**Kick-off: cube desktop companion robot**

Our web resellers want a small, inexpensive desk pet for students and office workers. It is a rounded cube that stands still on a desk, shows animated eyes on its face, beeps, and changes its expression when someone taps its top. It doesn't drive or walk. We expect to sell 400 a year.

Targets:

- It sits in a palm: no side over 52 mm, and no more than 50 g.
- The eyes must read across a desk, so the lit picture is at least 19 mm wide.
- It runs 10 hours on a charge, and keeps working while it charges.
- A standard USB-C cable charges it and loads firmware with the case shut. It has a real power switch.
- The top has no visible button, and no fastener shows on the face, sides or top.
- The owner can change the battery with an ordinary screwdriver, without breaking anything.

It has to survive its users:

- a hand leaning on the top, 100 N;
- a finger pressed on the face, the picture or the power switch, 50 N;
- a USB plug rammed home, 70 N.

It lives indoors on a dry desk, at 10 to 35 °C.

This is a cheap product. We are a small filament-printing workshop that assembles by hand. There is no money for dedicated tooling, and nobody will sand or paint, so what shows must look right as it comes off the machine.

**Design reasoning**

## What sets the size

The picture must be at least 19 mm wide in a case of at most 52 mm, so the display comes first. Heights below are above the desk, and depths run back from the face.

| Choice | Options | Result |
|---|---|---|
| Display | 0.96 inch OLED; 1.3 inch OLED; LED matrix | The 0.96 inch lights 21.7 × 10.9 mm on a board 27.3 mm wide. The 1.3 inch board is about 35 mm wide; with the same 18.7 mm for screws and walls the case becomes 54 mm. A coarse matrix can't draw a gaze and a blink well. |
| Case split | Front cover and cup; base plate; left and right halves | Halves put a seam through the face. A base plate leaves the display to be fitted deep inside. A front cover lets it be fitted on the bench. |
| Closure | Screws from the back; snaps | A rammed plug pushes the cover off. Snaps that resist 70 N would be hard to open for the battery. |
| Display hold | Screwed carrier; foam tape alone | Tape around the window has 140 mm², so a 50 N push pulls it at 0.36 MPa or more. That won't last. |
| Cell place | Shelf above the board; floor below it | On the floor, cell and pad would reach 9.0 mm up. The cell socket's pins come down to 7.7 mm, into the pouch. |

The case is 46 × 46 mm and 42.7 mm deep.

## Ten hours from a small pouch

At a mean of 30 mA, 10 hours takes 300 mAh. A 602030 pouch, 32 × 20 × 6 mm, holds that. The mean depends on keeping the radio off and the picture mostly dark. If display and controller both draw their rated 0.18 W, that is 55 mA at 3.3 V, and the cell lasts 5.5 hours. So, away from USB, the firmware lets the controller sleep between changes of the picture, and keeps it awake for at most a tenth of the time. With the display at its full 24 mA and a tenth of the controller's 30 mA, the mean is 27 mA and the cell lasts about 11 hours. If the measured mean isn't clearly below 30 mA, a longer cell is needed, which costs weight and a wider bay on the shelf.

The charger gives 0.15 A, half the cell's capacity per hour. On USB a diode feeds the robot and a transistor parts it from the cell, so charging can end while it runs. The ESP32-C3 module takes firmware straight over USB.

## A face that needs no finishing

The cover prints face up on its flat back. Face down, its 5 mm edge rounding would begin as a nearly flat overhang and need support on visible skin. Face up, support stands only in the display's pocket and under the seam's shoulder.

The window is 23.5 × 12 mm, which leaves 0.9 mm beside the lit area and 0.6 mm above and below. The face is 1.5 mm thick round the window, where a foam gasket backs it, and 2.3 mm above and below that.

The cover's spigot enters the body with 0.3 mm a side. A key on the body's floor lets it in one way only, and the seam is a deliberate 0.4 mm gap.

## A finger on the glass

An H-shaped carrier holds the module against the gasket. It touches the module's board along both sides and, with a 1.2 mm rib, on the bare strip between two rows of parts. A 1.8 mm relief clears the tallest part, 1.2 mm, by 0.6 mm.

With 50 N from the finger and about 5 N from the gasket, each of the two screws takes 27.5 N. The moment at mid-span is 27.5 × 17.5 = 481 N·mm. The bar's 6.8 × 5.2 mm section sees 481 / (6.8 × 5.2² / 6) = 16 MPa; the tip of the narrow rib sees somewhat more, in compression. PLA printed solid carries this, at about a third of its strength.

Pegs in the module's holes and a dowel in the cover place the picture within 0.2 mm. The second dowel sits in a slot, so that small differences between two prints don't jam it.

## A rammed plug

The controller board, 41.4 × 31.8 × 1 mm, slides along the two lower corner posts under rails. The cover's back shuts it in with 0.2 mm of play. A 70 N push goes from the socket through the board's front edge into the cover. The socket sits off centre, so one side takes about 51 N on 5.5 × 1 mm, or 9 MPa.

If one cover screw took all 70 N, the shear round its full thread would be 70 / (π × 2.2 × 4.3) = 2.4 MPa.

The slide switch moves 2 mm, by finger, at an estimated 2 N; its own sprung contact holds either end. Its knob ends 0.1 mm inside a dish in the back, so a fall on a flat floor doesn't land on it.

## A roof that feels a tap

A capacitive touch board is taped under the roof without an air gap. The roof is thinned there from 2 to 1.2 mm, which brings the finger closer.

For the leaning hand, take the roof as a strip fixed between the upper posts, 25.8 mm apart: 100 × 25.8 / 8 = 322 N·mm. Leaving out the thinned patch, 21.4 mm of 2 mm roof remains: 322 / (21.4 × 2² / 6) = 23 MPa. The body prints on its back, so this stress runs along the layers.

## Pieces and how they are made

At 400 a year without tooling, the shells are printed and the soft parts cut from tape.

| Piece | Material | Process | What it asks of the shape |
|---|---|---|---|
| Body | PLA | Filament print, on its back | Posts, rails and shelf grow from the back wall |
| Front cover | PLA | Filament print, face up | Flat back; blind holes end in cones |
| Display carrier | PLA | Solid filament print, on its back | Lands are top faces |
| Display gasket | Foam | Cut from adhesive tape | Flat frame |
| Cell pad | Foam | Cut from stretch-release tape | Strip with a pull tab |
| Touch tape | PET | Cut from double-sided tape | Touch board's outline |
| Controller and touch boards | FR4 | Etched, placed, soldered | Flat outlines |

The display, radio module, cell, USB socket, switch, piezo sounder, connectors and six ST2.2 × 9.5 tapping screws are bought. One screw size serves cover and carrier.

## Leads, assembly and a new battery

Three leads run to sockets at the board's front edge. The cell has a three-way 2 mm plug, the touch board three ways at 1.25 mm and the display four, so none fits another's socket. Each lead has a loop under the shelf, enough to hold its plug in front of the open case.

1. Tape the touch board, with its lead, under the roof.
2. Slide in the controller board.
3. Tape the cell on its shelf, tab forward.
4. Put gasket, display and carrier in the cover and drive two screws.
5. Push in the touch and display plugs, then the cell's.
6. Test, tuck the loops away, and drive four screws through wells in the back.

To change the cell, remove the four back screws, lay the face aside, unplug the cell and pull the tab forward until the tape lets go. The screwdriver's shank must pass a 4.8 mm well about 31 mm deep.

## Check against the brief

| Target | Verdict |
|---|---|
| No side over 52 mm | Met: 46 × 42.7 × 46 mm |
| At most 50 g | To be tested: about 59 g if the shells print solid, so their thick areas print with sparse infill, which must save about 10 g; check that in the slicer and weigh the first one. If it falls short, the body's side walls and floor must be made thinner |
| Picture at least 19 mm wide | Met: 21.7 mm |
| 10 hours | To be tested; about 11 hours by calculation at 27 mA, no margin at 30 mA |
| Runs while charging; firmware with the case shut; power switch | Met |
| No visible button on top; no fastener on face, sides or top | Met |
| A tap on the top changes the expression | To be tested; the touch board covers only the middle 15 × 11 mm of the roof, and must grow if taps beside it go unfelt |
| Battery change by screwdriver | Met, if its shank is slimmer than 4.8 mm; the new cell needs a new strip of tape |
| 100 N on the top | Met by calculation if the roof prints solid: about 23 MPa, under half of PLA's strength |
| 50 N on the picture | Carrier holds; the glass is to be tested |
| 50 N on the face | Not shown, and to be tested; about 27 MPa below the window but 53 MPa above it, see below |
| 50 N on the switch | To be tested at the knob and its solder |
| 70 N on the plug | Case holds by calculation; socket's solder to be tested |
| 10 to 35 °C, dry | Met; there is no seal, and PLA softens near 60 °C, so not in a hot car |
| No dedicated tooling, no finishing | Tooling met: all is printed, cut from tape, etched or bought. The look of the rounded edge and the seam is to be judged on the first print; if it fails, the cover's edge must be reshaped |
| Cheap | Not costed; bought parts, printing and hand assembly must be priced before release |

The weakest spots are the strips of face below and above the window. As a lone strip 1.6 mm thick the lower one would see 50 × 27.9 / 8 / (7.35 × 1.6² / 6) = 56 MPa, about PLA's strength. So the strip is 2.3 mm thick and prints solid, which brings it to 56 × (1.6 / 2.3)² = 27 MPa. The upper strip is as thick but only 3.75 mm high, so it sees 50 × 27.9 / 8 / (3.75 × 2.3² / 6) = 53 MPa, again about PLA's strength. This leaves out the rim that holds its top edge; a calculation with that edge held must show a margin, or the strip must be thicker. The thinner band round the window, 1.5 mm thick, relies on the foam and glass behind it. The thicker face sets the display 0.7 mm further back, and the case is that much deeper. If the supported face sags in printing, the gasket is also squeezed harder than its intended 30%.

The carrier's rib fits one layout of parts on the display's back. Another supplier's module must be checked against it before buying.

We can't release the cube until the upper strip is settled, until the face, picture, switch and USB socket have borne their loads, and until the first cube has been priced, weighed, judged for its look and tried with taps, and a full charge has been timed.

design.py (build123d, millimetres) builds the pieces and their assembly, and ends with product, the parts list, where each made piece names the folder of its shop programs. Its other words: bodies: what moves as one, the first standing still; joins: how the copies of a body hold; joints: a tree, each at 0 in the pose drawn; holds_by: the pair that keeps a setting, or hand, or load; stops: copies that meet at the end of a range; cables: drawn only; order: each copy with the way it comes from, and how far; show: about six seconds of the product at work; carries: the load of its use; yearly: how many are made in a year; spec: the ratings, loads, sizes and flows of such a product.

FILE: design.py
"""Cube desktop companion: a printed cube with OLED eyes, a touch roof and a rechargeable cell."""
from types import SimpleNamespace

from build123d import *

# The origin lies on the desk under the middle of the face; y runs back from the face.

# Outside
SIDE, DEPTH, CORNER_R = 46, 42.7, 10
MID = SIDE / 2
COVER_DEPTH, EDGE_R = 5.7, 5
WINDOW_W, WINDOW_H, WINDOW_R, WINDOW_Z = 23.5, 12, 2, 22
SEAM = 0.4  # the dark gap between cover and body

# Walls and the cover's lip
WALL, RIB, LEAD_IN, BREAK = 2, 1.2, 0.4, 0.3
PLAY = 0.3  # a side, wherever something slides into a print
INNER = SIDE - 2 * WALL
BACK = DEPTH - WALL
LIP_LENGTH, LIP_KEY_W, LIP_KEY_L = 3, 4, 1.6
LIP_END = COVER_DEPTH + LIP_LENGTH
RIM = COVER_DEPTH + SEAM

# ISO 7049 ST2.2 tapping screws: four through the back draw the cover on, two hold the display carrier
SCREW_D, SCREW_L, SCREW_GRIP, SCREW_CLEAR, SCREW_PILOT, SCREW_PILOT_DEEP = 2.2, 9.5, 3.4, 2.6, 1.8, 7
SCREW_HEAD_D, SCREW_HEAD_H, SCREW_TIP, SCREW_CROSS = 4.2, 1.8, 1.8, (2.2, 0.5)
COVER_SCREW_SPAN, LAYER = 33, 0.2
SCREW_WELL = SCREW_HEAD_D + 2 * PLAY
POST = (COVER_SCREW_SPAN - SCREW_WELL) / 2 - RIB  # from the middle to a corner post's face

# Stock 0.96 inch I2C OLED module: its board
OLED_W, OLED_H, OLED_T = 27.3, 27.8, 1.2
OLED_HOLE, OLED_HOLE_X, OLED_HOLE_Z = 2, 23.3, 23.8
OLED_PIN_PITCH, OLED_PIN_UP = 2.54, 12.4
GLASS_W, GLASS_H, GLASS_T, GLASS_LEDGE = 26.7, 19.3, 1.7, 3.6
FLEX_W, FLEX_T, FLEX_R, FLEX_NOTCH, FLEX_BOND = 12, 0.15, 0.8, 1.6, 1.5
FLEX_ROW_W, FLEX_ROW_H, FLEX_ROW_AT, FLEX_FAN = 22, 4, -4, 3
CHIP_W, CHIP_L, CHIP_H, CHIP_PITCH, CHIP_COUNT = 0.8, 1.6, 0.8, 2, 11
CHIP_ROW_UP, CHIP_PADS, SUPPLY_ROW_UP, SUPPLY_PADS = 0.6, 2.6, 6, 3.8  # the two rows of parts on its back, and their width over the solder
ADDRESS_X, REGULATOR_X, REGULATOR_SIZE, REGULATOR_H, REGULATOR_CAP_SPAN = 8, -7, (2.9, 1.4), 1.2, 6
LIT_OFFSET = 2.1  # the lit area lies this far toward the pins
OLED_Z = WINDOW_Z - LIT_OFFSET

# The display's pocket in the cover
BEZEL_T, CHIN_T, GLASS_PLAY = 1.5, 2.3, 0.8
GASKET_W, GASKET_H, GASKET_R, GASKET_T, GASKET_SQUEEZE, GASKET_SETBACK = 27.5, 16, 1, 1, 0.3, 0.25
GLASS_Y = BEZEL_T + GASKET_T - GASKET_SQUEEZE
OLED_Y = GLASS_Y + GLASS_T

# Display carrier: an H on the cover's back, which bears on the bare lands of the module's board; heights are above the desk
CARRIER_W, CARRIER_SCREW_SPAN, CARRIER_FOOT, BAR_BOTTOM, BAR_TOP = 40.4, 35, 15, 19.4, 26.2
ARM_GAP, LEG_GAP, PART_ROOM, RELIEF_DEEP = 20, 23.2, 0.5, 1.8
DOWEL_D, DOWEL_L, DOWEL_Z, PEG_PLAY = 2.4, 2.4, 29, 0.1
DOWEL_HOLE, DOWEL_DEEP = DOWEL_D + 2 * PEG_PLAY, DOWEL_L + DOWEL_D

# Plugs and side-entry sockets, to their makers' sizes; "mouth" is from the row of pins
PICOBLADE = SimpleNamespace(pitch=1.25, end=1.5, thick=3.2, wall=0.4, nose=3.3, head=1.2, pin=0.4, hole=0.5, tail=2.3, mouth=4.45, depth=5.5, height=3.5)  # Molex 51021, 53048
JST_PH = SimpleNamespace(pitch=2, end=1.95, thick=4.5, wall=0.6, nose=4.85, head=2, pin=0.5, hole=0.75, tail=3.4, mouth=6.25, depth=7.6, height=4.8)  # PHR, S3B-PH-K
KEY_W, PIN_OFFSET, PIN_SETBACK, WIRE_D, WIRE_BEND = 0.5, 0.45, 1, 0.8, 2.6
# The touch board's upright PicoBlade socket (53398)
SMD_SOCKET_W, SMD_SOCKET_H, SMD_SOCKET_OFFSET = 3.7, 4.7, -0.75
NAILS_AT, NAILS_SIZE, TAIL_W, TAIL_L = (0, -1.5), (8.9, 2), 0.3, 1.6

# Controller board: it slides in on the lower posts to the back wall, and the cover's back shuts it in; places on it are from its middle
PCB_T, PCB_R, RAIL_GRIP, GROOVE = 1, 1, 1, 1.4
CONTROL_W, CONTROL_L = INNER - 2 * PLAY, BACK - LIP_END - LAYER
CONTROL_Y, CONTROL_Z = BACK - CONTROL_L / 2, MID - POST
# Its sockets face the opening, and no two take the same plug
CONTROL_SOCKETS = {"cell": (JST_PH, 3, (-7, -7.65)), "touch": (PICOBLADE, 3, (0.9, -10.25)), "display": (PICOBLADE, 4, (8.1, -10.25))}
MODULE_W, MODULE_L, MODULE_T, MODULE_H, MODULE_HEEL, MODULE_AT, MODULE_TURN = 18, 20, 0.8, 3.2, 6.9, (6.3, 1.1), -90
CAN_W, CAN_L = 15.7, 12.3

# USB Type-C receptacle (USB-IF shell and mouth, GCT USB4105 legs and pegs), on a tab of the board and flush with the back
USB_W, USB_H, USB_L, USB_R, USB_MOUTH_W, USB_MOUTH_H, USB_MOUTH_DEEP = 8.94, 3.26, 7.35, 1.3, 8.34, 2.56, 6.2
USB_X, USB_OVERHANG, USB_TAB_W = -8, 1.2, 11
USB_LEG_X, USB_LEG_YS, USB_LEG_SLOTS, USB_LEG_SLOT_W = 4.32, (1.075, -3.105), (1.4, 1.7), 0.6
USB_PEG_X, USB_PEG_Y, USB_PEG_D, USB_PEG_HOLE = 2.89, -2.605, 0.5, 0.65
USB_LEG, USB_TONGUE_W, USB_TONGUE_T, USB_TONGUE_L = (0.28, 0.8), 6.69, 0.7, 4.45
USB_AT, USB_TAB_L = (USB_X, DEPTH - CONTROL_Y - USB_L / 2), WALL - USB_OVERHANG
PORT_W, PORT_H = 9.8, 4

# SK12D07 slide switch: three pins and the frame's two legs go through the board, and the knob ends inside a dish in the back
SWITCH_W, SWITCH_H, SWITCH_T, SWITCH_SKIN, SWITCH_TRAVEL, SWITCH_X, SWITCH_SETBACK = 8.6, 4.7, 4.4, 0.4, 2, 3.5, 0.1
SWITCH_PIN_PITCH, SWITCH_PIN_D, SWITCH_PIN_HOLE, SWITCH_PIN_L = 2, 0.6, 0.9, 2.8
SWITCH_LEG, SWITCH_LEG_SPAN, SWITCH_LEG_HOLE = (0.4, 1.2), 8.2, 1.5
KNOB, KNOB_L, SLIDER_PLAY, SLOT_W, SLOT_H, DISH_DEEP = 2, 2, 0.1, 7, 4, 1.6
SWITCH_AT = (SWITCH_X, CONTROL_L / 2 - SWITCH_SETBACK - SWITCH_T / 2)
SWITCH_Z = CONTROL_Z + PCB_T + SWITCH_H / 2

# Piezo sounder on the board, and its row of holes in the back
PIEZO_W, PIEZO_H, PIEZO_PORT, PIEZO_AT = 9, 1.9, (2, 0.6), (-14.1, 0.4)
SOUND_HOLE, SOUND_PITCH, SOUND_HOLES, SOUND_Z = 2, 4, 7, 21.5

# Touch board, under the middle of the roof
TOUCH_W, TOUCH_L, TOUCH_SOCKET_AT, TAPE_T, ROOF_T = 15, 11, (0, -1.9), 0.1, 1.2
TOUCH_Y = DEPTH / 2

# 602030 pouch cell, across the case on a shelf; its pad runs on toward the opening as a pull tab
CELL_L, CELL_W, CELL_T, CELL_HEAD_L, CELL_HEAD_T, CELL_SEAL_T = 32, 20, 6, 3.5, 3.6, 0.6
CELL_R, CELL_HEAD_W = 1, 18
SHELF_Z, SHELF_T, SHELF_L, BAY_W, BAY_H = 27.5, 1.6, 20, 34, 4
PAD_GRIP, PAD_TAB, PAD_W, PAD_T, PAD_R = 18, 13, 16, 1, 2
PAD_L = PAD_GRIP + PAD_TAB
CELL_Y = BACK - 2 * PLAY - CELL_W / 2


def across(y):
    """A plane parallel to the face, y behind it: its x is the product's, its y the height, and it looks to the front."""
    return Plane(origin=(0, y, 0), x_dir=(1, 0, 0), z_dir=(0, -1, 0))


def outline(inset=0):
    """The cube's section, so far inside its skin."""
    with BuildSketch(mode=Mode.PRIVATE) as section:
        with Locations((0, MID)):
            RectangleRounded(SIDE - 2 * inset, SIDE - 2 * inset, CORNER_R - inset)
    return section.sketch


def edges_at(builder, y):
    return builder.edges().filter_by_position(Axis.Y, y - 0.01, y + 0.01).filter_by(lambda e: e.bounding_box().size.Y < 0.01)


def make_front_cover():
    pocket_w, pocket_h = OLED_W + 2 * PLAY, OLED_H + 2 * PLAY
    with BuildPart() as cover:
        # Plate, with the rounded edge
        with BuildSketch(across(0)):
            add(outline())
        extrude(amount=-LIP_END)
        fillet(edges_at(cover, 0), EDGE_R)
        # Lip: its flat back lies on the print bed, and is the seat for the body's posts, the display carrier and the board
        with BuildSketch(across(COVER_DEPTH)):
            add(outline(-1))
            add(outline(WALL + PLAY), mode=Mode.SUBTRACT)
        extrude(amount=-LIP_LENGTH, mode=Mode.SUBTRACT)
        # Pocket, which clears the module all round; the wall is thinnest only where the gasket backs it
        with BuildSketch(across(CHIN_T)), Locations((0, OLED_Z)):
            Rectangle(pocket_w, pocket_h)
        extrude(amount=CHIN_T - LIP_END, mode=Mode.SUBTRACT)
        with BuildSketch(across(BEZEL_T)), Locations((0, OLED_Z + GLASS_LEDGE / 2)):
            Rectangle(pocket_w, GLASS_H - GLASS_LEDGE + 2 * GLASS_PLAY)
        extrude(amount=BEZEL_T - CHIN_T, mode=Mode.SUBTRACT)
        # Pilots for the six screws and the hole for the carrier's left dowel; they end in a cone, which prints without support
        for d, deep, at, pattern in (
            (SCREW_PILOT, SCREW_PILOT_DEEP, (0, MID), (COVER_SCREW_SPAN, COVER_SCREW_SPAN, 2, 2)),
            (SCREW_PILOT, SCREW_PILOT_DEEP, (0, WINDOW_Z), (CARRIER_SCREW_SPAN, 0, 2, 1)),
            (DOWEL_HOLE, DOWEL_DEEP, (-CARRIER_SCREW_SPAN / 2, DOWEL_Z), (0, 0, 1, 1)),
        ):
            with Locations(across(LIP_END - deep + d / 2)), Locations(at), GridLocations(*pattern):
                Cone(d / 2, 0, d / 2, align=(Align.CENTER, Align.CENTER, Align.MIN), mode=Mode.SUBTRACT)
                Cylinder(d / 2, deep, align=(Align.CENTER, Align.CENTER, Align.MAX), mode=Mode.SUBTRACT)
        # The left dowel places the carrier; the right one lies in a slot, and only keeps it level
        with BuildSketch(across(LIP_END - DOWEL_DEEP + DOWEL_HOLE / 2)) as slot, Locations((CARRIER_SCREW_SPAN / 2, DOWEL_Z)):
            SlotCenterToCenter(2 * PLAY, DOWEL_HOLE)
        extrude(amount=-DOWEL_DEEP, mode=Mode.SUBTRACT)
        extrude(slot.sketch, amount=(DOWEL_HOLE - LAYER) / 2, taper=45, mode=Mode.SUBTRACT)
        chamfer(edges_at(cover, LIP_END), BREAK)
        # Notch for the body's key, so that the cover fits one way only
        with BuildSketch(across(LIP_END)), Locations((0, WALL)):
            Rectangle(LIP_KEY_W + 2 * LEAD_IN, 2 * (RIB + PLAY))
        extrude(amount=LIP_KEY_L + LEAD_IN, mode=Mode.SUBTRACT)
        # Window
        with BuildSketch(across(0)):
            with Locations((0, WINDOW_Z)):
                RectangleRounded(WINDOW_W, WINDOW_H, WINDOW_R)
        extrude(amount=-BEZEL_T, mode=Mode.SUBTRACT)
    return cover.part


def make_body():
    with BuildPart() as body:
        # Cup
        with BuildSketch(across(RIM)):
            add(outline())
        extrude(amount=RIM - DEPTH)
        chamfer(edges_at(body, DEPTH), LEAD_IN)
        with BuildSketch(across(RIM)):
            add(outline(WALL))
        extrude(amount=RIM - BACK, mode=Mode.SUBTRACT)
        chamfer(body.faces().sort_by(Axis.Y)[0].inner_wires()[0].edges(), LEAD_IN)

        # Corner posts, on whose ends the cover seats, and the rails that hold the board down on the lower two
        with BuildSketch(across(LIP_END)):
            with Locations((0, MID)), GridLocations(MID + POST, MID + POST, 2, 2):
                RectangleRounded(MID - POST, MID - POST, RIB)
            with Locations((0, CONTROL_Z + GROOVE + RIB / 2)), GridLocations(INNER, 0, 2, 1):
                Rectangle(2 * (RAIL_GRIP + PLAY), RIB)
            add(outline(WALL / 2), mode=Mode.INTERSECT)
        extrude(amount=LIP_END - BACK)
        # The grooves have a flared mouth, and the board's tab enters the back wall
        with BuildSketch(Plane.YZ), Locations((LIP_END, CONTROL_Z + GROOVE / 2)):
            RegularPolygon(GROOVE / 2 + LEAD_IN, 4)
        extrude(amount=INNER / 2, both=True, mode=Mode.SUBTRACT)
        with BuildSketch(across(BACK)), Locations((USB_X, CONTROL_Z + GROOVE / 2)):
            Rectangle(USB_TAB_W + 2 * (USB_TAB_L + PLAY), GROOVE + 2 * PLAY)
        extrude(amount=-USB_TAB_L - PLAY, mode=Mode.SUBTRACT)
        # A rib along the floor is the cover's key
        with BuildSketch(across(LIP_END - LIP_KEY_L)), Locations((0, WALL + RIB / 2)):
            Rectangle(LIP_KEY_W, RIB)
        extrude(amount=LIP_END - LIP_KEY_L - BACK)
        # The cell's shelf, from wall to wall, with a cheek at each end of the cell
        with BuildSketch(across(BACK - SHELF_L)), Locations((0, SHELF_Z)):
            Rectangle(INNER, SHELF_T, align=(Align.CENTER, Align.MAX))
            with GridLocations(BAY_W + RIB, 0, 2, 1):
                Rectangle(RIB, BAY_H, align=(Align.CENTER, Align.MIN))
        extrude(amount=-SHELF_L)
        chamfer(edges_at(body, BACK - SHELF_L).filter_by(lambda e: abs(e.center().X) < BAY_W / 2 + 0.01 and e.center().Z > SHELF_Z - 0.01), LEAD_IN)
        # Wells for the cover's screws. Each closes over a slot and then a square, one layer each, so that its floor prints as short bridges
        floor = LIP_END + SCREW_GRIP
        with Locations(across(floor)), Locations((0, MID)), GridLocations(COVER_SCREW_SPAN, COVER_SCREW_SPAN, 2, 2):
            Cylinder(SCREW_WELL / 2, DEPTH - floor, align=(Align.CENTER, Align.CENTER, Align.MAX), mode=Mode.SUBTRACT)
            Cylinder(SCREW_CLEAR / 2, SCREW_GRIP, align=(Align.CENTER, Align.CENTER, Align.MIN), mode=Mode.SUBTRACT)
            Box(SCREW_CLEAR, SCREW_CLEAR, 2 * LAYER, align=(Align.CENTER, Align.CENTER, Align.MIN), mode=Mode.SUBTRACT)
        with BuildSketch(across(floor)), Locations((0, MID)), GridLocations(COVER_SCREW_SPAN, COVER_SCREW_SPAN, 2, 2):
            Circle(SCREW_WELL / 2)
            with GridLocations(SCREW_CLEAR + SCREW_WELL, 0, 2, 1):
                Rectangle(SCREW_WELL, SCREW_WELL, mode=Mode.SUBTRACT)
        extrude(amount=LAYER, mode=Mode.SUBTRACT)

        # Openings in the back for the USB socket and the sound
        with BuildSketch(across(BACK)):
            with Locations((USB_X, CONTROL_Z + PCB_T + USB_H / 2)):
                RectangleRounded(PORT_W, PORT_H, USB_R + PLAY)
            with Locations((0, SOUND_Z)), GridLocations(SOUND_PITCH, 0, SOUND_HOLES, 1):
                Circle(SOUND_HOLE / 2)
        extrude(amount=-WALL, mode=Mode.SUBTRACT)
        chamfer([e for wire in body.faces().sort_by(Axis.Y)[-1].inner_wires() for e in wire.edges()], BREAK)
        # The knob's slot opens into a dish for the fingertip; the back round it takes a fall
        with BuildSketch(across(BACK)), Locations((SWITCH_X, SWITCH_Z)):
            RectangleRounded(SLOT_W, SLOT_H, 1)
        extrude(amount=-WALL, mode=Mode.SUBTRACT)
        chamfer(body.faces().sort_by(Axis.Y)[-1].inner_wires().sort_by_distance((SWITCH_X, DEPTH, SWITCH_Z))[0].edges(), DISH_DEEP)

        # The roof is thinned over the touch electrode; the recess's sides slope, to print without support
        recess = WALL - ROOF_T
        with BuildSketch(Plane.XY.offset(SIDE - WALL)), Locations((0, TOUCH_Y)):
            Rectangle(TOUCH_W + 2 * (PLAY + recess), TOUCH_L + 2 * (PLAY + recess))
        extrude(amount=recess, taper=45, mode=Mode.SUBTRACT)
    return body.part


def make_display_carrier():
    """It holds the display against the gasket, and takes a push on the glass to the cover's back."""
    land, top = OLED_Y + OLED_T, OLED_Z + OLED_H / 2
    with BuildPart() as carrier:
        # The H: the display's lead passes above its bar, and the board's three leads below
        with BuildSketch(across(LIP_END)) as plate:
            with Locations((0, CARRIER_FOOT)):
                RectangleRounded(CARRIER_W, top - CARRIER_FOOT, WALL, align=(Align.CENTER, Align.MIN))
            with Locations((0, BAR_TOP)):
                RectangleRounded(ARM_GAP, OLED_H, 1, align=(Align.CENTER, Align.MIN), mode=Mode.SUBTRACT)
            with Locations((0, BAR_BOTTOM)):
                RectangleRounded(LEG_GAP, OLED_H, 1, align=(Align.CENTER, Align.MAX), mode=Mode.SUBTRACT)
        extrude(amount=-SCREW_GRIP)
        chamfer(edges_at(carrier, LIP_END + SCREW_GRIP), BREAK)
        # Lands along the board's two sides and across its middle
        with BuildSketch(across(LIP_END)):
            add(plate.sketch)
            with Locations((0, OLED_Z)):
                Rectangle(OLED_W, OLED_H, mode=Mode.INTERSECT)
        extrude(amount=LIP_END - land)
        # The relief over both rows of parts leaves a rib on the bare strip between them, behind the window's middle
        with BuildSketch(across(land)):
            with Locations((0, OLED_Z + SUPPLY_ROW_UP + SUPPLY_PADS / 2 + PART_ROOM)):
                Rectangle(LEG_GAP, OLED_H, align=(Align.CENTER, Align.MAX))
            with Locations((0, OLED_Z + CHIP_ROW_UP + CHIP_PADS / 2 + PART_ROOM)):
                Rectangle(LEG_GAP, RIB, align=(Align.CENTER, Align.MIN), mode=Mode.SUBTRACT)
        extrude(amount=-RELIEF_DEEP, mode=Mode.SUBTRACT)
        # Two pegs in the module's upper holes, and two dowels in the cover, put the lit area in the window
        for y, d, length, z, span in (
            (land, OLED_HOLE - 2 * PEG_PLAY, OLED_T + LEAD_IN, OLED_Z + OLED_HOLE_Z / 2, OLED_HOLE_X),
            (LIP_END, DOWEL_D, DOWEL_L, DOWEL_Z, CARRIER_SCREW_SPAN),
        ):
            with BuildSketch(across(y)), Locations((0, z)), GridLocations(span, 0, 2, 1):
                Circle(d / 2)
            extrude(amount=length)
            chamfer(edges_at(carrier, y - length), BREAK)
        with Locations(across(LIP_END)), Locations((0, WINDOW_Z)), GridLocations(CARRIER_SCREW_SPAN, 0, 2, 1):
            Hole(SCREW_CLEAR / 2, SCREW_GRIP)
    return carrier.part


def make_screw():
    with BuildPart() as screw:
        Cylinder(SCREW_HEAD_D / 2, SCREW_HEAD_H, align=(Align.CENTER, Align.CENTER, Align.MIN))
        fillet(screw.edges().sort_by(Axis.Z)[-1], 0.8)
        Cylinder(SCREW_D / 2, SCREW_L, align=(Align.CENTER, Align.CENTER, Align.MAX))
        chamfer(screw.edges().sort_by(Axis.Z)[0], 0.9, SCREW_TIP, reference=screw.faces().sort_by(Axis.Z)[0])
        with BuildSketch(Plane.XY.offset(SCREW_HEAD_H)):
            Rectangle(*SCREW_CROSS)
            Rectangle(*SCREW_CROSS, rotation=90)
        extrude(amount=-1, mode=Mode.SUBTRACT)
    return screw.part


def make_display_gasket():
    with BuildPart() as gasket:
        with BuildSketch():
            RectangleRounded(GASKET_W, GASKET_H, GASKET_R)
            RectangleRounded(WINDOW_W + 2 * GASKET_SETBACK, WINDOW_H + 2 * GASKET_SETBACK, WINDOW_R + GASKET_SETBACK, mode=Mode.SUBTRACT)
        extrude(amount=GASKET_T)
    return gasket.part


def make_cell_pad():
    with BuildPart() as pad:
        with BuildSketch():
            RectangleRounded(PAD_L, PAD_W, PAD_R)
        extrude(amount=PAD_T)
    return pad.part


def make_touch_tape():
    with BuildPart() as tape:
        with BuildSketch():
            RectangleRounded(TOUCH_W, TOUCH_L, PCB_R)
        extrude(amount=TAPE_T)
    return tape.part


def make_controller_board():
    with BuildPart() as board:
        with BuildSketch():
            RectangleRounded(CONTROL_W, CONTROL_L, PCB_R)
            # Tab under the USB socket
            with Locations((USB_X, CONTROL_L / 2)):
                Trapezoid(USB_TAB_W + 2 * USB_TAB_L, USB_TAB_L, 45, align=(Align.CENTER, Align.MIN))
            for series, ways, at in CONTROL_SOCKETS.values():
                with Locations(at), GridLocations(series.pitch, 0, ways, 1):
                    Circle(series.hole / 2, mode=Mode.SUBTRACT)
            with Locations(USB_AT):
                for y, length in zip(USB_LEG_YS, USB_LEG_SLOTS):
                    with Locations((0, y)), GridLocations(2 * USB_LEG_X, 0, 2, 1):
                        SlotOverall(length, USB_LEG_SLOT_W, rotation=90, mode=Mode.SUBTRACT)
                with Locations((0, USB_PEG_Y)), GridLocations(2 * USB_PEG_X, 0, 2, 1):
                    Circle(USB_PEG_HOLE / 2, mode=Mode.SUBTRACT)
            with Locations(SWITCH_AT):
                with GridLocations(SWITCH_PIN_PITCH, 0, 3, 1):
                    Circle(SWITCH_PIN_HOLE / 2, mode=Mode.SUBTRACT)
                with GridLocations(SWITCH_LEG_SPAN, 0, 2, 1):
                    Circle(SWITCH_LEG_HOLE / 2, mode=Mode.SUBTRACT)
        extrude(amount=PCB_T)
    return board.part


def make_touch_board():
    with BuildPart() as board:
        with BuildSketch():
            RectangleRounded(TOUCH_W, TOUCH_L, PCB_R)
        extrude(amount=PCB_T)
    return board.part


def make_display_board():
    """The module's board: z = 0 is its front, and its parts stand on the back."""
    with BuildPart() as board:
        with BuildSketch():
            RectangleRounded(OLED_W, OLED_H, 0.5)
            with GridLocations(OLED_HOLE_X, OLED_HOLE_Z, 2, 2):
                Circle(OLED_HOLE / 2, mode=Mode.SUBTRACT)
            with Locations((0, -OLED_H / 2)):
                Rectangle(FLEX_W + 2, 2 * FLEX_NOTCH, mode=Mode.SUBTRACT)
        extrude(amount=-OLED_T)
        # Solder joints of the four leads
        with Locations((0, OLED_PIN_UP)), GridLocations(OLED_PIN_PITCH, 0, 4, 1):
            Cone(0.9, 0.4, 0.7, align=(Align.CENTER, Align.CENTER, Align.MIN))
        # The row of charge-pump parts; above it the address resistor, and the regulator between its two capacitors
        with BuildSketch(Plane.XY.offset(-OLED_T)):
            with Locations((0, CHIP_ROW_UP)), GridLocations(CHIP_PITCH, 0, CHIP_COUNT, 1):
                Rectangle(CHIP_W, CHIP_L)
            with Locations((ADDRESS_X, SUPPLY_ROW_UP)):
                Rectangle(CHIP_L, CHIP_W)
            with Locations((REGULATOR_X, SUPPLY_ROW_UP)), GridLocations(REGULATOR_CAP_SPAN, 0, 2, 1):
                Rectangle(CHIP_W, CHIP_L)
        extrude(amount=-CHIP_H)
        with BuildSketch(Plane.XY.offset(-OLED_T)), Locations((REGULATOR_X, SUPPLY_ROW_UP)):
            Rectangle(*REGULATOR_SIZE)
        extrude(amount=-REGULATOR_H)
    return board.part


def make_display_glass():
    with BuildPart() as glass:
        with BuildSketch():
            Rectangle(GLASS_W, GLASS_H)
        extrude(amount=GLASS_T)
        # The ledge on which the driver and the flex tail are bonded
        with BuildSketch(Plane.XY.offset(GLASS_T / 2)), Locations((0, -GLASS_H / 2)):
            Rectangle(GLASS_W, GLASS_LEDGE, align=(Align.CENTER, Align.MIN))
        extrude(amount=GLASS_T, mode=Mode.SUBTRACT)
    return glass.part


def make_display_flex():
    """From the glass's ledge round the board's lower edge to the solder row on its back."""
    ledge, fold = GLASS_T / 2, FLEX_NOTCH - OLED_H / 2 - FLEX_R
    with BuildPart() as flex:
        with BuildSketch(Plane.YZ):
            with Locations((fold + OLED_H / 2, (ledge - OLED_T) / 2)):
                RectangleRounded(OLED_H + 2 * FLEX_T, ledge + OLED_T + 2 * FLEX_T, FLEX_R + FLEX_T)
                RectangleRounded(OLED_H, ledge + OLED_T, FLEX_R, mode=Mode.SUBTRACT)
            with Locations((FLEX_BOND - GLASS_H / 2, 0)):
                Rectangle(OLED_H, OLED_H, align=(Align.MIN, Align.MIN), mode=Mode.SUBTRACT)
            with Locations((FLEX_ROW_AT, 0)):
                Rectangle(OLED_H, OLED_H, align=(Align.MIN, Align.CENTER), mode=Mode.SUBTRACT)
        extrude(amount=FLEX_W / 2, both=True)
        # It fans out to the solder row
        with BuildSketch(Plane.XY.offset(-OLED_T)):
            shoulder = FLEX_ROW_AT - FLEX_ROW_H
            side = [(FLEX_W / 2, shoulder - FLEX_FAN), (FLEX_ROW_W / 2, shoulder), (FLEX_ROW_W / 2, FLEX_ROW_AT)]
            Polygon(*side, *[(-x, y) for x, y in reversed(side)], align=None)
        extrude(amount=-FLEX_T)
    return flex.part


def make_radio_module():
    """ESP32-C3-WROOM-02: a shield can, and the antenna at the far end."""
    with BuildPart() as module:
        with BuildSketch(), Locations((0, -MODULE_HEEL)):
            Rectangle(MODULE_W, MODULE_L, align=(Align.CENTER, Align.MIN))
        extrude(amount=MODULE_T)
        with BuildSketch():
            RectangleRounded(CAN_W, CAN_L, 0.5)
        extrude(amount=MODULE_H)
        fillet(module.edges().group_by(Axis.Z)[-1], 0.3)
    return module.part


def make_usb_socket():
    mouth = Plane(origin=(0, USB_L / 2, USB_H / 2), x_dir=(1, 0, 0), z_dir=(0, -1, 0))
    with BuildPart() as socket:
        with BuildSketch(mouth):
            RectangleRounded(USB_W, USB_H, USB_R)
        extrude(amount=USB_L)
        with Locations(*[(0, y, USB_H / 2) for y in USB_LEG_YS]), GridLocations(2 * USB_LEG_X, 0, 2, 1):
            Box(*USB_LEG, USB_H / 2 + PCB_T, align=(Align.CENTER, Align.CENTER, Align.MAX))
        with Locations((0, USB_PEG_Y)), GridLocations(2 * USB_PEG_X, 0, 2, 1):
            Cylinder(USB_PEG_D / 2, USB_PEG_D, align=(Align.CENTER, Align.CENTER, Align.MAX))
        with BuildSketch(mouth):
            RectangleRounded(USB_MOUTH_W, USB_MOUTH_H, USB_R - 0.2)
        extrude(amount=USB_MOUTH_DEEP, mode=Mode.SUBTRACT)
        # Tongue
        with BuildSketch(mouth.offset(USB_MOUTH_DEEP)):
            Rectangle(USB_TONGUE_W, USB_TONGUE_T)
        extrude(amount=-USB_TONGUE_L)
    return socket.part


def socket_length(series, ways):
    return (ways - 1) * series.pitch + 2 * series.end


def socket_mouth(series):
    """The plane of a side-entry socket's mouth, about the middle of its plug."""
    return Plane(origin=(0, -series.mouth, series.height - series.thick / 2), x_dir=(1, 0, 0), z_dir=(0, -1, 0))


def plug_nose(series, ways):
    """The section that a plug and its socket share: two ribs on one side key it."""
    with BuildSketch(mode=Mode.PRIVATE) as nose:
        Rectangle(socket_length(series, ways) - 2 * series.wall, series.thick - 2 * series.wall)
        with GridLocations(ways * series.pitch, 0, 2, 1):
            Rectangle(KEY_W, series.thick / 2, align=(Align.CENTER, Align.MIN))
    return nose.sketch


def make_socket(series, ways):
    """Side entry: it opens toward -y, and the row of its tails goes down through the board at the origin."""
    mouth = socket_mouth(series)
    with BuildPart() as socket:
        with Locations((0, -series.mouth)):
            Box(socket_length(series, ways), series.depth, series.height, align=(Align.CENTER, Align.MIN, Align.MIN))
        with BuildSketch(mouth):
            add(plug_nose(series, ways))
        extrude(amount=-series.nose, mode=Mode.SUBTRACT)
        with BuildSketch(mouth.offset(-series.nose)), Locations((0, -PIN_OFFSET)), GridLocations(series.pitch, 0, ways, 1):
            Circle(series.pin / 2)
        extrude(amount=series.nose - PIN_SETBACK)
        with BuildSketch(), GridLocations(series.pitch, 0, ways, 1):
            Circle(series.pin / 2)
        extrude(amount=-series.tail)
    return socket.part


def make_touch_socket():
    """Three ways, surface-mounted, so that the electrode's side of the touch board stays flat."""
    with BuildPart() as socket:
        with BuildSketch(), Locations((0, SMD_SOCKET_OFFSET)):
            Rectangle(socket_length(PICOBLADE, 3), SMD_SOCKET_W)
        extrude(amount=SMD_SOCKET_H)
        # Solder nails and tails
        with BuildSketch():
            with Locations(NAILS_AT):
                Rectangle(*NAILS_SIZE)
            with GridLocations(PICOBLADE.pitch, 0, 3, 1):
                Rectangle(TAIL_W, TAIL_L, align=(Align.CENTER, Align.MIN))
        extrude(amount=TAIL_W)
        with BuildSketch(Plane.XY.offset(SMD_SOCKET_H)), Locations((0, SMD_SOCKET_OFFSET)):
            add(plug_nose(PICOBLADE, 3))
        extrude(amount=-PICOBLADE.nose, mode=Mode.SUBTRACT)
        with BuildSketch(), Locations((0, SMD_SOCKET_OFFSET - PIN_OFFSET)), GridLocations(PICOBLADE.pitch, 0, 3, 1):
            Circle(PICOBLADE.pin / 2)
        extrude(amount=SMD_SOCKET_H - PIN_SETBACK)
    return socket.part


def make_plug(series, ways):
    """z = 0 is its socket's mouth."""
    with BuildPart() as plug:
        with BuildSketch():
            add(plug_nose(series, ways))
        extrude(amount=-series.nose)
        with BuildSketch():
            Rectangle(socket_length(series, ways), series.thick)
        extrude(amount=series.head)
        with BuildSketch(Plane.XY.offset(-series.nose)), Locations((0, -PIN_OFFSET)), GridLocations(series.pitch, 0, ways, 1):
            Circle(series.pin / 2)
        extrude(amount=series.nose - PIN_SETBACK / 2, mode=Mode.SUBTRACT)
    return plug.part


def make_switch_frame():
    """z = 0 is the face that the knob comes through, and +y points down to the board."""
    with BuildPart() as frame:
        Box(SWITCH_W, SWITCH_H, SWITCH_T, align=(Align.CENTER, Align.CENTER, Align.MAX))
        with BuildSketch(Plane.XY.offset(-SWITCH_SKIN)):
            Rectangle(SWITCH_W - 2 * SWITCH_SKIN, SWITCH_H - 2 * SWITCH_SKIN)
        extrude(amount=-SWITCH_T / 2, mode=Mode.SUBTRACT)
        with BuildSketch():
            Rectangle(KNOB + SWITCH_TRAVEL, KNOB + SLIDER_PLAY)
        extrude(amount=-SWITCH_SKIN, mode=Mode.SUBTRACT)
        # Pins, and the steel frame's legs, which take a push on the knob into the board
        with BuildSketch(Plane(origin=(0, SWITCH_H / 2, -SWITCH_T / 2), x_dir=(1, 0, 0), z_dir=(0, 1, 0))):
            with GridLocations(SWITCH_PIN_PITCH, 0, 3, 1):
                Circle(SWITCH_PIN_D / 2)
            with GridLocations(SWITCH_LEG_SPAN, 0, 2, 1):
                Rectangle(*SWITCH_LEG)
        extrude(amount=SWITCH_PIN_L)
    return frame.part


def make_switch_slider():
    with BuildPart() as slider:
        with BuildSketch(Plane.XY.offset(-SWITCH_SKIN)):
            Rectangle(SWITCH_W - 2 * SWITCH_SKIN - SWITCH_TRAVEL, SWITCH_H - 2 * SWITCH_SKIN - SLIDER_PLAY)
        extrude(amount=-SWITCH_T / 2)
        with BuildSketch(Plane.XY.offset(-SWITCH_SKIN)):
            Rectangle(KNOB, KNOB)
        extrude(amount=SWITCH_SKIN + KNOB_L)
        # Grip
        with Locations((0, 0, KNOB_L)), GridLocations(KNOB / 2, 0, 2, 1):
            Box(0.25, KNOB, 0.5, mode=Mode.SUBTRACT)
    return slider.part


def make_piezo_sounder():
    """A flat case, with its sound port in one side."""
    with BuildPart() as sounder:
        Box(PIEZO_W, PIEZO_W, PIEZO_H, align=(Align.CENTER, Align.CENTER, Align.MIN))
        chamfer(sounder.edges().filter_by(Axis.Z), BREAK)
        with BuildSketch(across(PIEZO_W / 2)), Locations((0, PIEZO_H / 2)):
            Rectangle(*PIEZO_PORT)
        extrude(amount=1, mode=Mode.SUBTRACT)
    return sounder.part


def make_cell():
    """The pouch lies along x, with its sealed terrace at the -x end."""
    with BuildPart() as cell:
        with Locations((CELL_HEAD_L / 2, 0)):
            Box(CELL_L - CELL_HEAD_L, CELL_W, CELL_T, align=(Align.CENTER, Align.CENTER, Align.MIN))
        fillet(cell.edges(), CELL_R)
        with Locations((-CELL_L / 2, 0)):
            Box(CELL_L / 2, CELL_HEAD_W, CELL_SEAL_T, align=(Align.MIN, Align.CENTER, Align.MIN))
    return cell.part


def make_cell_protection():
    """The cell's protection board and thermistor, wrapped in polyimide tape on the terrace."""
    with BuildPart() as head:
        with Locations((-CELL_L / 2, 0, CELL_SEAL_T)):
            Box(CELL_HEAD_L, CELL_HEAD_W, CELL_HEAD_T, align=(Align.MIN, Align.CENTER, Align.MIN))
        fillet(head.edges().filter_by(Axis.Y).group_by(Axis.Z)[-1], 0.6)
    return head.part


# Where the units lie
DISPLAY = Location(across(OLED_Y)) * Pos(0, OLED_Z)
CONTROLLER = Pos(0, CONTROL_Y, CONTROL_Z)
TOUCH = Location(Plane((0, TOUCH_Y, SIDE - ROOF_T - TAPE_T), x_dir=(-1, 0, 0), z_dir=(0, 0, -1)))
CELL = Pos(0, CELL_Y, SHELF_Z + PAD_T)
SWITCH = Location(Plane((SWITCH_X, BACK - SWITCH_SETBACK, SWITCH_Z), x_dir=(1, 0, 0), z_dir=(0, 1, 0)))
HEADS = Location(Plane((0, LIP_END + SCREW_GRIP, 0), x_dir=(-1, 0, 0), z_dir=(0, 1, 0)))  # all six screws' heads bear in this plane
SOCKET = {name: CONTROLLER * Pos(*at, PCB_T) for name, (_, _, at) in CONTROL_SOCKETS.items()}
PLUG = {name: SOCKET[name] * Location(socket_mouth(series)) for name, (series, _, _) in CONTROL_SOCKETS.items()}
SOCKET["roof"] = TOUCH * Pos(*TOUCH_SOCKET_AT, PCB_T)
PLUG["roof"] = SOCKET["roof"] * Pos(0, SMD_SOCKET_OFFSET, SMD_SOCKET_H)


def point(place, *xyz):
    return (place * Pos(*xyz)).position


def lead(colours, *stations):
    """Wires side by side. A station is the lead's middle, its heading, and the step from one wire to the next."""
    def wire(k):
        return [["case", [round(v, 2) for v in Vector(at) + Vector(step) * k], list(way)] for at, way, step in stations]
    return [{"d": WIRE_D, "finish": f"{colour} plastic", "through": wire(i - (len(colours) - 1) / 2)} for i, colour in enumerate(colours)]


def into_socket(name):
    """A lead's last stations: forward under the carrier's bar, and round in a half circle into its plug."""
    series = CONTROL_SOCKETS[name][0]
    end, row = point(PLUG[name], 0, -PIN_OFFSET, series.head), (series.pitch, 0, 0)
    return [(end + (0, 0, 2 * WIRE_BEND), FRONT, row), (end + (0, -WIRE_BEND, WIRE_BEND), DOWN, row), (end, Y, row)]


if __name__ == "__main__":
    screw, touch_plug = make_screw(), make_plug(PICOBLADE, 3)
    assembly = Compound(children=[
        Location() * make_body(),  # Body-1
        Location() * make_front_cover(),  # Front cover-1
        Location(across(BEZEL_T + GASKET_T)) * Pos(0, WINDOW_Z) * make_display_gasket(),  # Display gasket-1
        DISPLAY * make_display_board(),  # Display board-1
        DISPLAY * make_display_glass(),  # Display glass-1
        DISPLAY * make_display_flex(),  # Display flex-1
        Location() * make_display_carrier(),  # Display carrier-1
        *[HEADS * Pos(side * CARRIER_SCREW_SPAN / 2, WINDOW_Z) * screw for side in (-1, 1)],  # Screw
        *[HEADS * Pos(0, MID) * place * screw for place in GridLocations(COVER_SCREW_SPAN, COVER_SCREW_SPAN, 2, 2).local_locations],  # Screw
        CONTROLLER * make_controller_board(),  # Controller board-1
        CONTROLLER * Pos(*MODULE_AT, PCB_T) * Rot(0, 0, MODULE_TURN) * make_radio_module(),  # Radio module-1
        CONTROLLER * Pos(*USB_AT, PCB_T) * make_usb_socket(),  # USB socket-1
        CONTROLLER * Pos(*PIEZO_AT, PCB_T) * make_piezo_sounder(),  # Piezo sounder-1
        SWITCH * make_switch_frame(),  # Switch frame-1
        SWITCH * Pos(-SWITCH_TRAVEL / 2, 0) * make_switch_slider(),  # Switch slider-1
        TOUCH * make_touch_board(),  # Touch board-1
        TOUCH * Pos(0, 0, -TAPE_T) * make_touch_tape(),  # Touch tape-1
        SOCKET["roof"] * make_touch_socket(),  # Touch socket-1
        CELL * make_cell(),  # Cell-1
        CELL * make_cell_protection(),  # Cell protection-1
        CELL * Pos(0, -PAD_TAB / 2, -PAD_T) * Rot(0, 0, 90) * make_cell_pad(),  # Cell pad-1
        SOCKET["cell"] * make_socket(JST_PH, 3),  # Cell socket-1
        SOCKET["touch"] * make_socket(PICOBLADE, 3),  # Three-way socket-1
        SOCKET["display"] * make_socket(PICOBLADE, 4),  # Four-way socket-1
        PLUG["cell"] * make_plug(JST_PH, 3),  # Cell plug-1
        *[PLUG[name] * touch_plug for name in ("touch", "roof")],  # Three-way plug
        PLUG["display"] * make_plug(PICOBLADE, 4),  # Four-way plug-1
    ])

RED = "#e0243f plastic"
OLED = "0.96 inch white OLED display module, SSD1306, 128 x 64, I2C, 3.3 V 0.08 W"
POUCH = "602030 lithium polymer pouch cell 3.7 V 300 mAh with protection board and 10k NTC thermistor"
SLIDE = "SK12D07VG2 right-angle slide switch with detent, 50 V 0.5 A"
SOCKET_LOOK, PLUG_LOOK = {"material": "PA6", "finish": "#efe8d2 plastic"}, {"material": "PA6", "finish": "white plastic"}
X, Y, Z = (1, 0, 0), (0, 1, 0), (0, 0, 1)
FRONT, DOWN, ROW = (0, -1, 0), (0, 0, -1), (1, 0, 0)
ON_CONTROLLER = ["Radio module-1", "Piezo sounder-1", "USB socket-1", "Cell socket-1", "Three-way socket-1", "Four-way socket-1"]
OUT_OF_CASE = [0, -DEPTH, 0]

product = {
    "name": "Cube desktop companion robot",
    "yearly": 400,
    "pieces": {
        "Body": {"folder": "body", "material": "PLA", "finish": RED},
        "Front cover": {"folder": "front_cover", "material": "PLA", "finish": RED},
        "Display carrier": {"folder": "display_carrier", "material": "PLA", "finish": RED},
        "Display gasket": {"folder": "display_gasket", "material": "foam", "finish": "black foam"},
        "Cell pad": {"folder": "cell_pad", "material": "foam", "finish": "white foam"},
        "Touch tape": {"folder": "touch_tape", "material": "PET", "finish": "clear"},
        "Controller board": {"folder": "controller_board", "material": "FR4", "finish": "green plastic"},
        "Touch board": {"folder": "touch_board", "material": "FR4", "finish": "green plastic"},
        "Display board": {"bought": OLED, "material": "FR4", "finish": "#14568c plastic", "grams": 1.7},
        "Display glass": {"bought": OLED, "material": "glass", "finish": "#222c4a plastic", "grams": 1.7},  # its face is a polariser film
        "Display flex": {"bought": OLED, "material": "PET", "finish": "#c87a14 plastic", "grams": 0.1},
        "Radio module": {"bought": "ESP32-C3-WROOM-02 controller module, 3.3 V 0.1 W", "finish": "nickel", "grams": 1.5},
        "USB socket": {"bought": "USB Type-C receptacle GCT USB4105, 16 pins, USB 2.0, 5 V", "finish": "stainless steel", "grams": 0.8},
        "Cell": {"bought": POUCH, "finish": "aluminium", "grams": 5.6},
        "Cell protection": {"bought": POUCH, "finish": "#d89a1c plastic", "grams": 0.4},
        "Switch frame": {"bought": SLIDE, "finish": "nickel", "grams": 0.4},
        "Switch slider": {"bought": SLIDE, "material": "PA6", "finish": "black plastic", "grams": 0.05},
        "Piezo sounder": {"bought": "Murata PKMCS0909E4000 piezo sounder, 4 kHz, 12 V", "finish": "black plastic", "grams": 0.16},
        "Screw": {"bought": f"TAPPING {SCREW_D}x{SCREW_L}"},
        "Touch socket": {"bought": "Molex PicoBlade 53398-0371 socket, 1 A", **SOCKET_LOOK, "grams": 0.12},
        "Cell socket": {"bought": "JST PH S3B-PH-K side-entry socket, 2 A", **SOCKET_LOOK, "grams": 0.17},
        "Cell plug": {"bought": "JST PH PHR-3 plug with crimp contacts, 2 A", **PLUG_LOOK, "grams": 0.15},
        **{f"{word}-way socket": {"bought": f"Molex PicoBlade 53048-0{ways}10 side-entry socket, 1 A", **SOCKET_LOOK, "grams": 0.03 * ways}
           for ways, word in ((3, "Three"), (4, "Four"))},
        **{f"{word}-way plug": {"bought": f"Molex PicoBlade 51021-0{ways}00 plug with crimp contacts, 1 A", **PLUG_LOOK, "grams": 0.02 * ways}
           for ways, word in ((3, "Three"), (4, "Four"))},
    },
    "bodies": {"case": ["Body-1"], "slider": ["Switch slider-1"]},
    "joins": [
        # Self-adhesive; the cell's pad is stretch-release tape, which lets go when its dry tab is pulled toward the opening
        ["Display gasket-1", "Display glass-1", "glue"],
        ["Touch tape-1", "Touch board-1", "glue"],
        ["Touch tape-1", "Body-1", "glue"],
        ["Cell pad-1", "Cell-1", "glue"],
        ["Cell pad-1", "Body-1", "glue"],
        ["Cell protection-1", "Cell-1", "glue"],  # the cell's maker welds it to the tabs and tapes it down
        *[[part, "Controller board-1", "solder"] for part in (*ON_CONTROLLER, "Switch frame-1")],
        ["Touch socket-1", "Touch board-1", "solder"],
        # A plug is held by its contacts and its friction lock, and pulls out by hand; it is drawn without interference
        *[[f"{kind} plug-1", f"{kind} socket-1", "press"] for kind in ("Cell", "Three-way", "Four-way")],
        ["Three-way plug-2", "Touch socket-1", "press"],
    ],
    # The robot has no driven axis: its eyes move on the display, and only the power switch slides.
    # The switch's own sprung contact holds it at either end; that inside is left undrawn
    "joints": [{"name": "power", "type": "slide", "on": "case", "moves": "slider", "at": [SWITCH_X - SWITCH_TRAVEL / 2, BACK, SWITCH_Z], "axis": X,
                "range": [0, SWITCH_TRAVEL], "holds_by": ["Switch frame-1", "Switch slider-1"]}],
    "stops": [{"joint": "power", "at": end, "between": ["Switch slider-1", "Switch frame-1"]} for end in (0, SWITCH_TRAVEL)],
    # Rails, all on the controller board:
    #   VBUS, 5 V 0.3 A at most, from the USB socket to the TP4056 and to the load's Schottky diode.
    #   VBAT, 3.0 to 4.2 V: the cell, its lead, socket J2 and a 0.5 A resettable fuse. It is charged at 0.15 A, until the current falls to 15 mA.
    #   VSYS, 30 mA mean at most and 0.15 A peak with the radio off: 4.7 V through the diode while USB is in, else VBAT through a P-channel FET.
    #     On USB the FET is off, so the cell alone draws on the charger: the charge ends, and a flat cell recovers, with the robot running.
    #   3V3, 0.6 A at most: VSYS, the slide switch and an AP2112K, to the module, the display and the touch board.
    # Display: I2C on IO1 and IO2, socket J3. Touch chip: IO3, socket J4. Sounder: IO10. Supply level: IO0. Thermistor: J2, the TP4056's TEMP pin.
    # USB data: IO18 and IO19, so that firmware loads with the case shut.
    # The wires are 30 AWG. A bead of hot melt relieves the soldered ends on the display; it isn't drawn
    # Each lead has a service loop under the shelf, so that its plug can be held in front of the open case and pushed straight in.
    "cables": [
        # Display: ground, 3V3, clock, data
        *lead(("black", "red", "yellow", "blue"),
              (point(DISPLAY, 0, OLED_PIN_UP, -OLED_T), Y, (OLED_PIN_PITCH, 0, 0)),
              ((5, 13.2, 32.5), (1, 0.6, 0), (0.7, -1.1, 0)),
              ((11.5, 16.7, 28), (0.3, 0.2, -1), (0.9, -0.5, 0.2)),
              ((12.5, 21.7, 23.7), Y, ROW),
              ((12, 28.7, 23.7), Y, ROW),
              ((11.5, 31.7, 20.7), DOWN, ROW),
              ((11, 28.7, 17.7), FRONT, ROW),
              *into_socket("display")),
        # Touch board: ground, signal, 3V3
        *lead(("black", "green", "red"),
              (point(PLUG["roof"], 0, -PIN_OFFSET, PICOBLADE.head), DOWN, (-PICOBLADE.pitch, 0, 0)),
              ((-5, 17.7, 33), (-1, -0.2, -0.3), (-0.3, 0, 1)),
              ((-10.2, 17.2, 27.5), DOWN, (-1, 0, 0)),
              ((-10, 21.2, 23.7), Y, (-1, 0, 0)),
              ((-9.5, 29.7, 23), (0, 1, -0.1), (-1, 0, 0)),
              ((-4.3, 34.7, 21), (1, 0, -0.3), (0, 1, 0)),
              ((0.9, 29.7, 18.5), (0, -1, -0.15), ROW),
              *into_socket("touch")),
        # Cell: plus, thermistor, minus
        *lead(("red", "white", "black"),
              (point(CELL, (CELL_HEAD_L - CELL_L) / 2, -CELL_HEAD_W / 2, CELL_SEAL_T + CELL_HEAD_T / 2), FRONT, ROW),
              ((-14.3, 17.5, 27.5), DOWN, ROW),
              ((-14.3, 21.1, 24.2), Y, ROW),
              ((-14.3, 26.7, 24.2), Y, ROW),
              ((-14, 29.7, 21.3), DOWN, ROW),
              ((-13.3, 26.7, 18.4), (0.3, -1, 0), ROW),
              *into_socket("cell")),
    ],
    "order": [
        {"put": ["Body-1"]},
        {"group": "touch", "steps": [
            {"put": ["Touch board-1"]},
            {"put": ["Touch socket-1"], "from": DOWN, "travel": 8},
            {"put": ["Three-way plug-2"], "from": DOWN, "travel": 8},
            {"put": ["Touch tape-1"], "from": Z, "travel": 8}]},
        {"put": ["@touch"], "path": [[0, 0, -3], OUT_OF_CASE]},
        {"group": "controller", "steps": [
            {"put": ["Controller board-1"]},
            {"put": ON_CONTROLLER, "from": Z, "travel": 8},
            {"put": ["Switch frame-1", "Switch slider-1"], "from": Z, "travel": 8}]},
        {"put": ["@controller"], "from": FRONT, "travel": DEPTH},
        {"group": "cell", "steps": [
            {"put": ["Cell-1", "Cell protection-1"]},
            {"put": ["Cell pad-1"], "from": DOWN, "travel": 8}]},
        {"put": ["@cell"], "path": [[0, 0, 0.8], OUT_OF_CASE]},
        {"group": "display", "steps": [
            {"put": ["Display board-1", "Display glass-1", "Display flex-1"]},
            {"put": ["Display gasket-1"], "from": FRONT, "travel": 8}]},
        {"group": "face", "steps": [
            {"put": ["Front cover-1"]},
            {"put": ["@display"], "from": Y, "travel": 12},
            {"put": ["Display carrier-1"], "from": Y, "travel": 12},
            {"put": ["Screw-1", "Screw-2"], "from": Y, "travel": 12}]},
        {"put": ["Three-way plug-1", "Four-way plug-1"], "from": FRONT, "travel": 12},
        {"put": ["Cell plug-1"], "from": FRONT, "travel": 12},
        {"put": ["@face"], "from": FRONT, "travel": 20},
        {"put": [f"Screw-{k}" for k in range(3, 7)], "from": Y, "travel": DEPTH},
    ],
    "show": [
        {"move": {"power": SWITCH_TRAVEL}, "seconds": 1},
        {"light": True, "seconds": 1.5},
        {"light": False, "seconds": 0.2},
        {"light": True, "seconds": 1.5},
        {"light": False, "seconds": 0.2},
        {"light": True, "seconds": 1.6},
    ],
    "carries": [{"on": ["Body-1"], "newtons": 100}],  # a hand that leans on the roof
    "spec": {"size": [SIDE, DEPTH, SIDE], "grams": 45, "volts": 3.7, "watts": 0.11, "run_hours": 10,
             "work": [{"drive": "power", "by": "finger", "out": "power", "travel": SWITCH_TRAVEL, "newtons": 2}],
             # A plug rammed home, and a finger on the face, on the glass and on the switch's knob
             "loads": [{"on": "USB socket-1", "newtons": 70, "way": FRONT},
                       {"on": "Front cover-1", "newtons": 50, "way": Y, "at": [0, 0, WINDOW_Z - WINDOW_H / 2 - WALL]},
                       {"on": "Display glass-1", "newtons": 50, "way": Y, "at": [0, GLASS_Y, WINDOW_Z]},
                       {"on": "Switch frame-1", "newtons": 50, "way": FRONT}]},
}
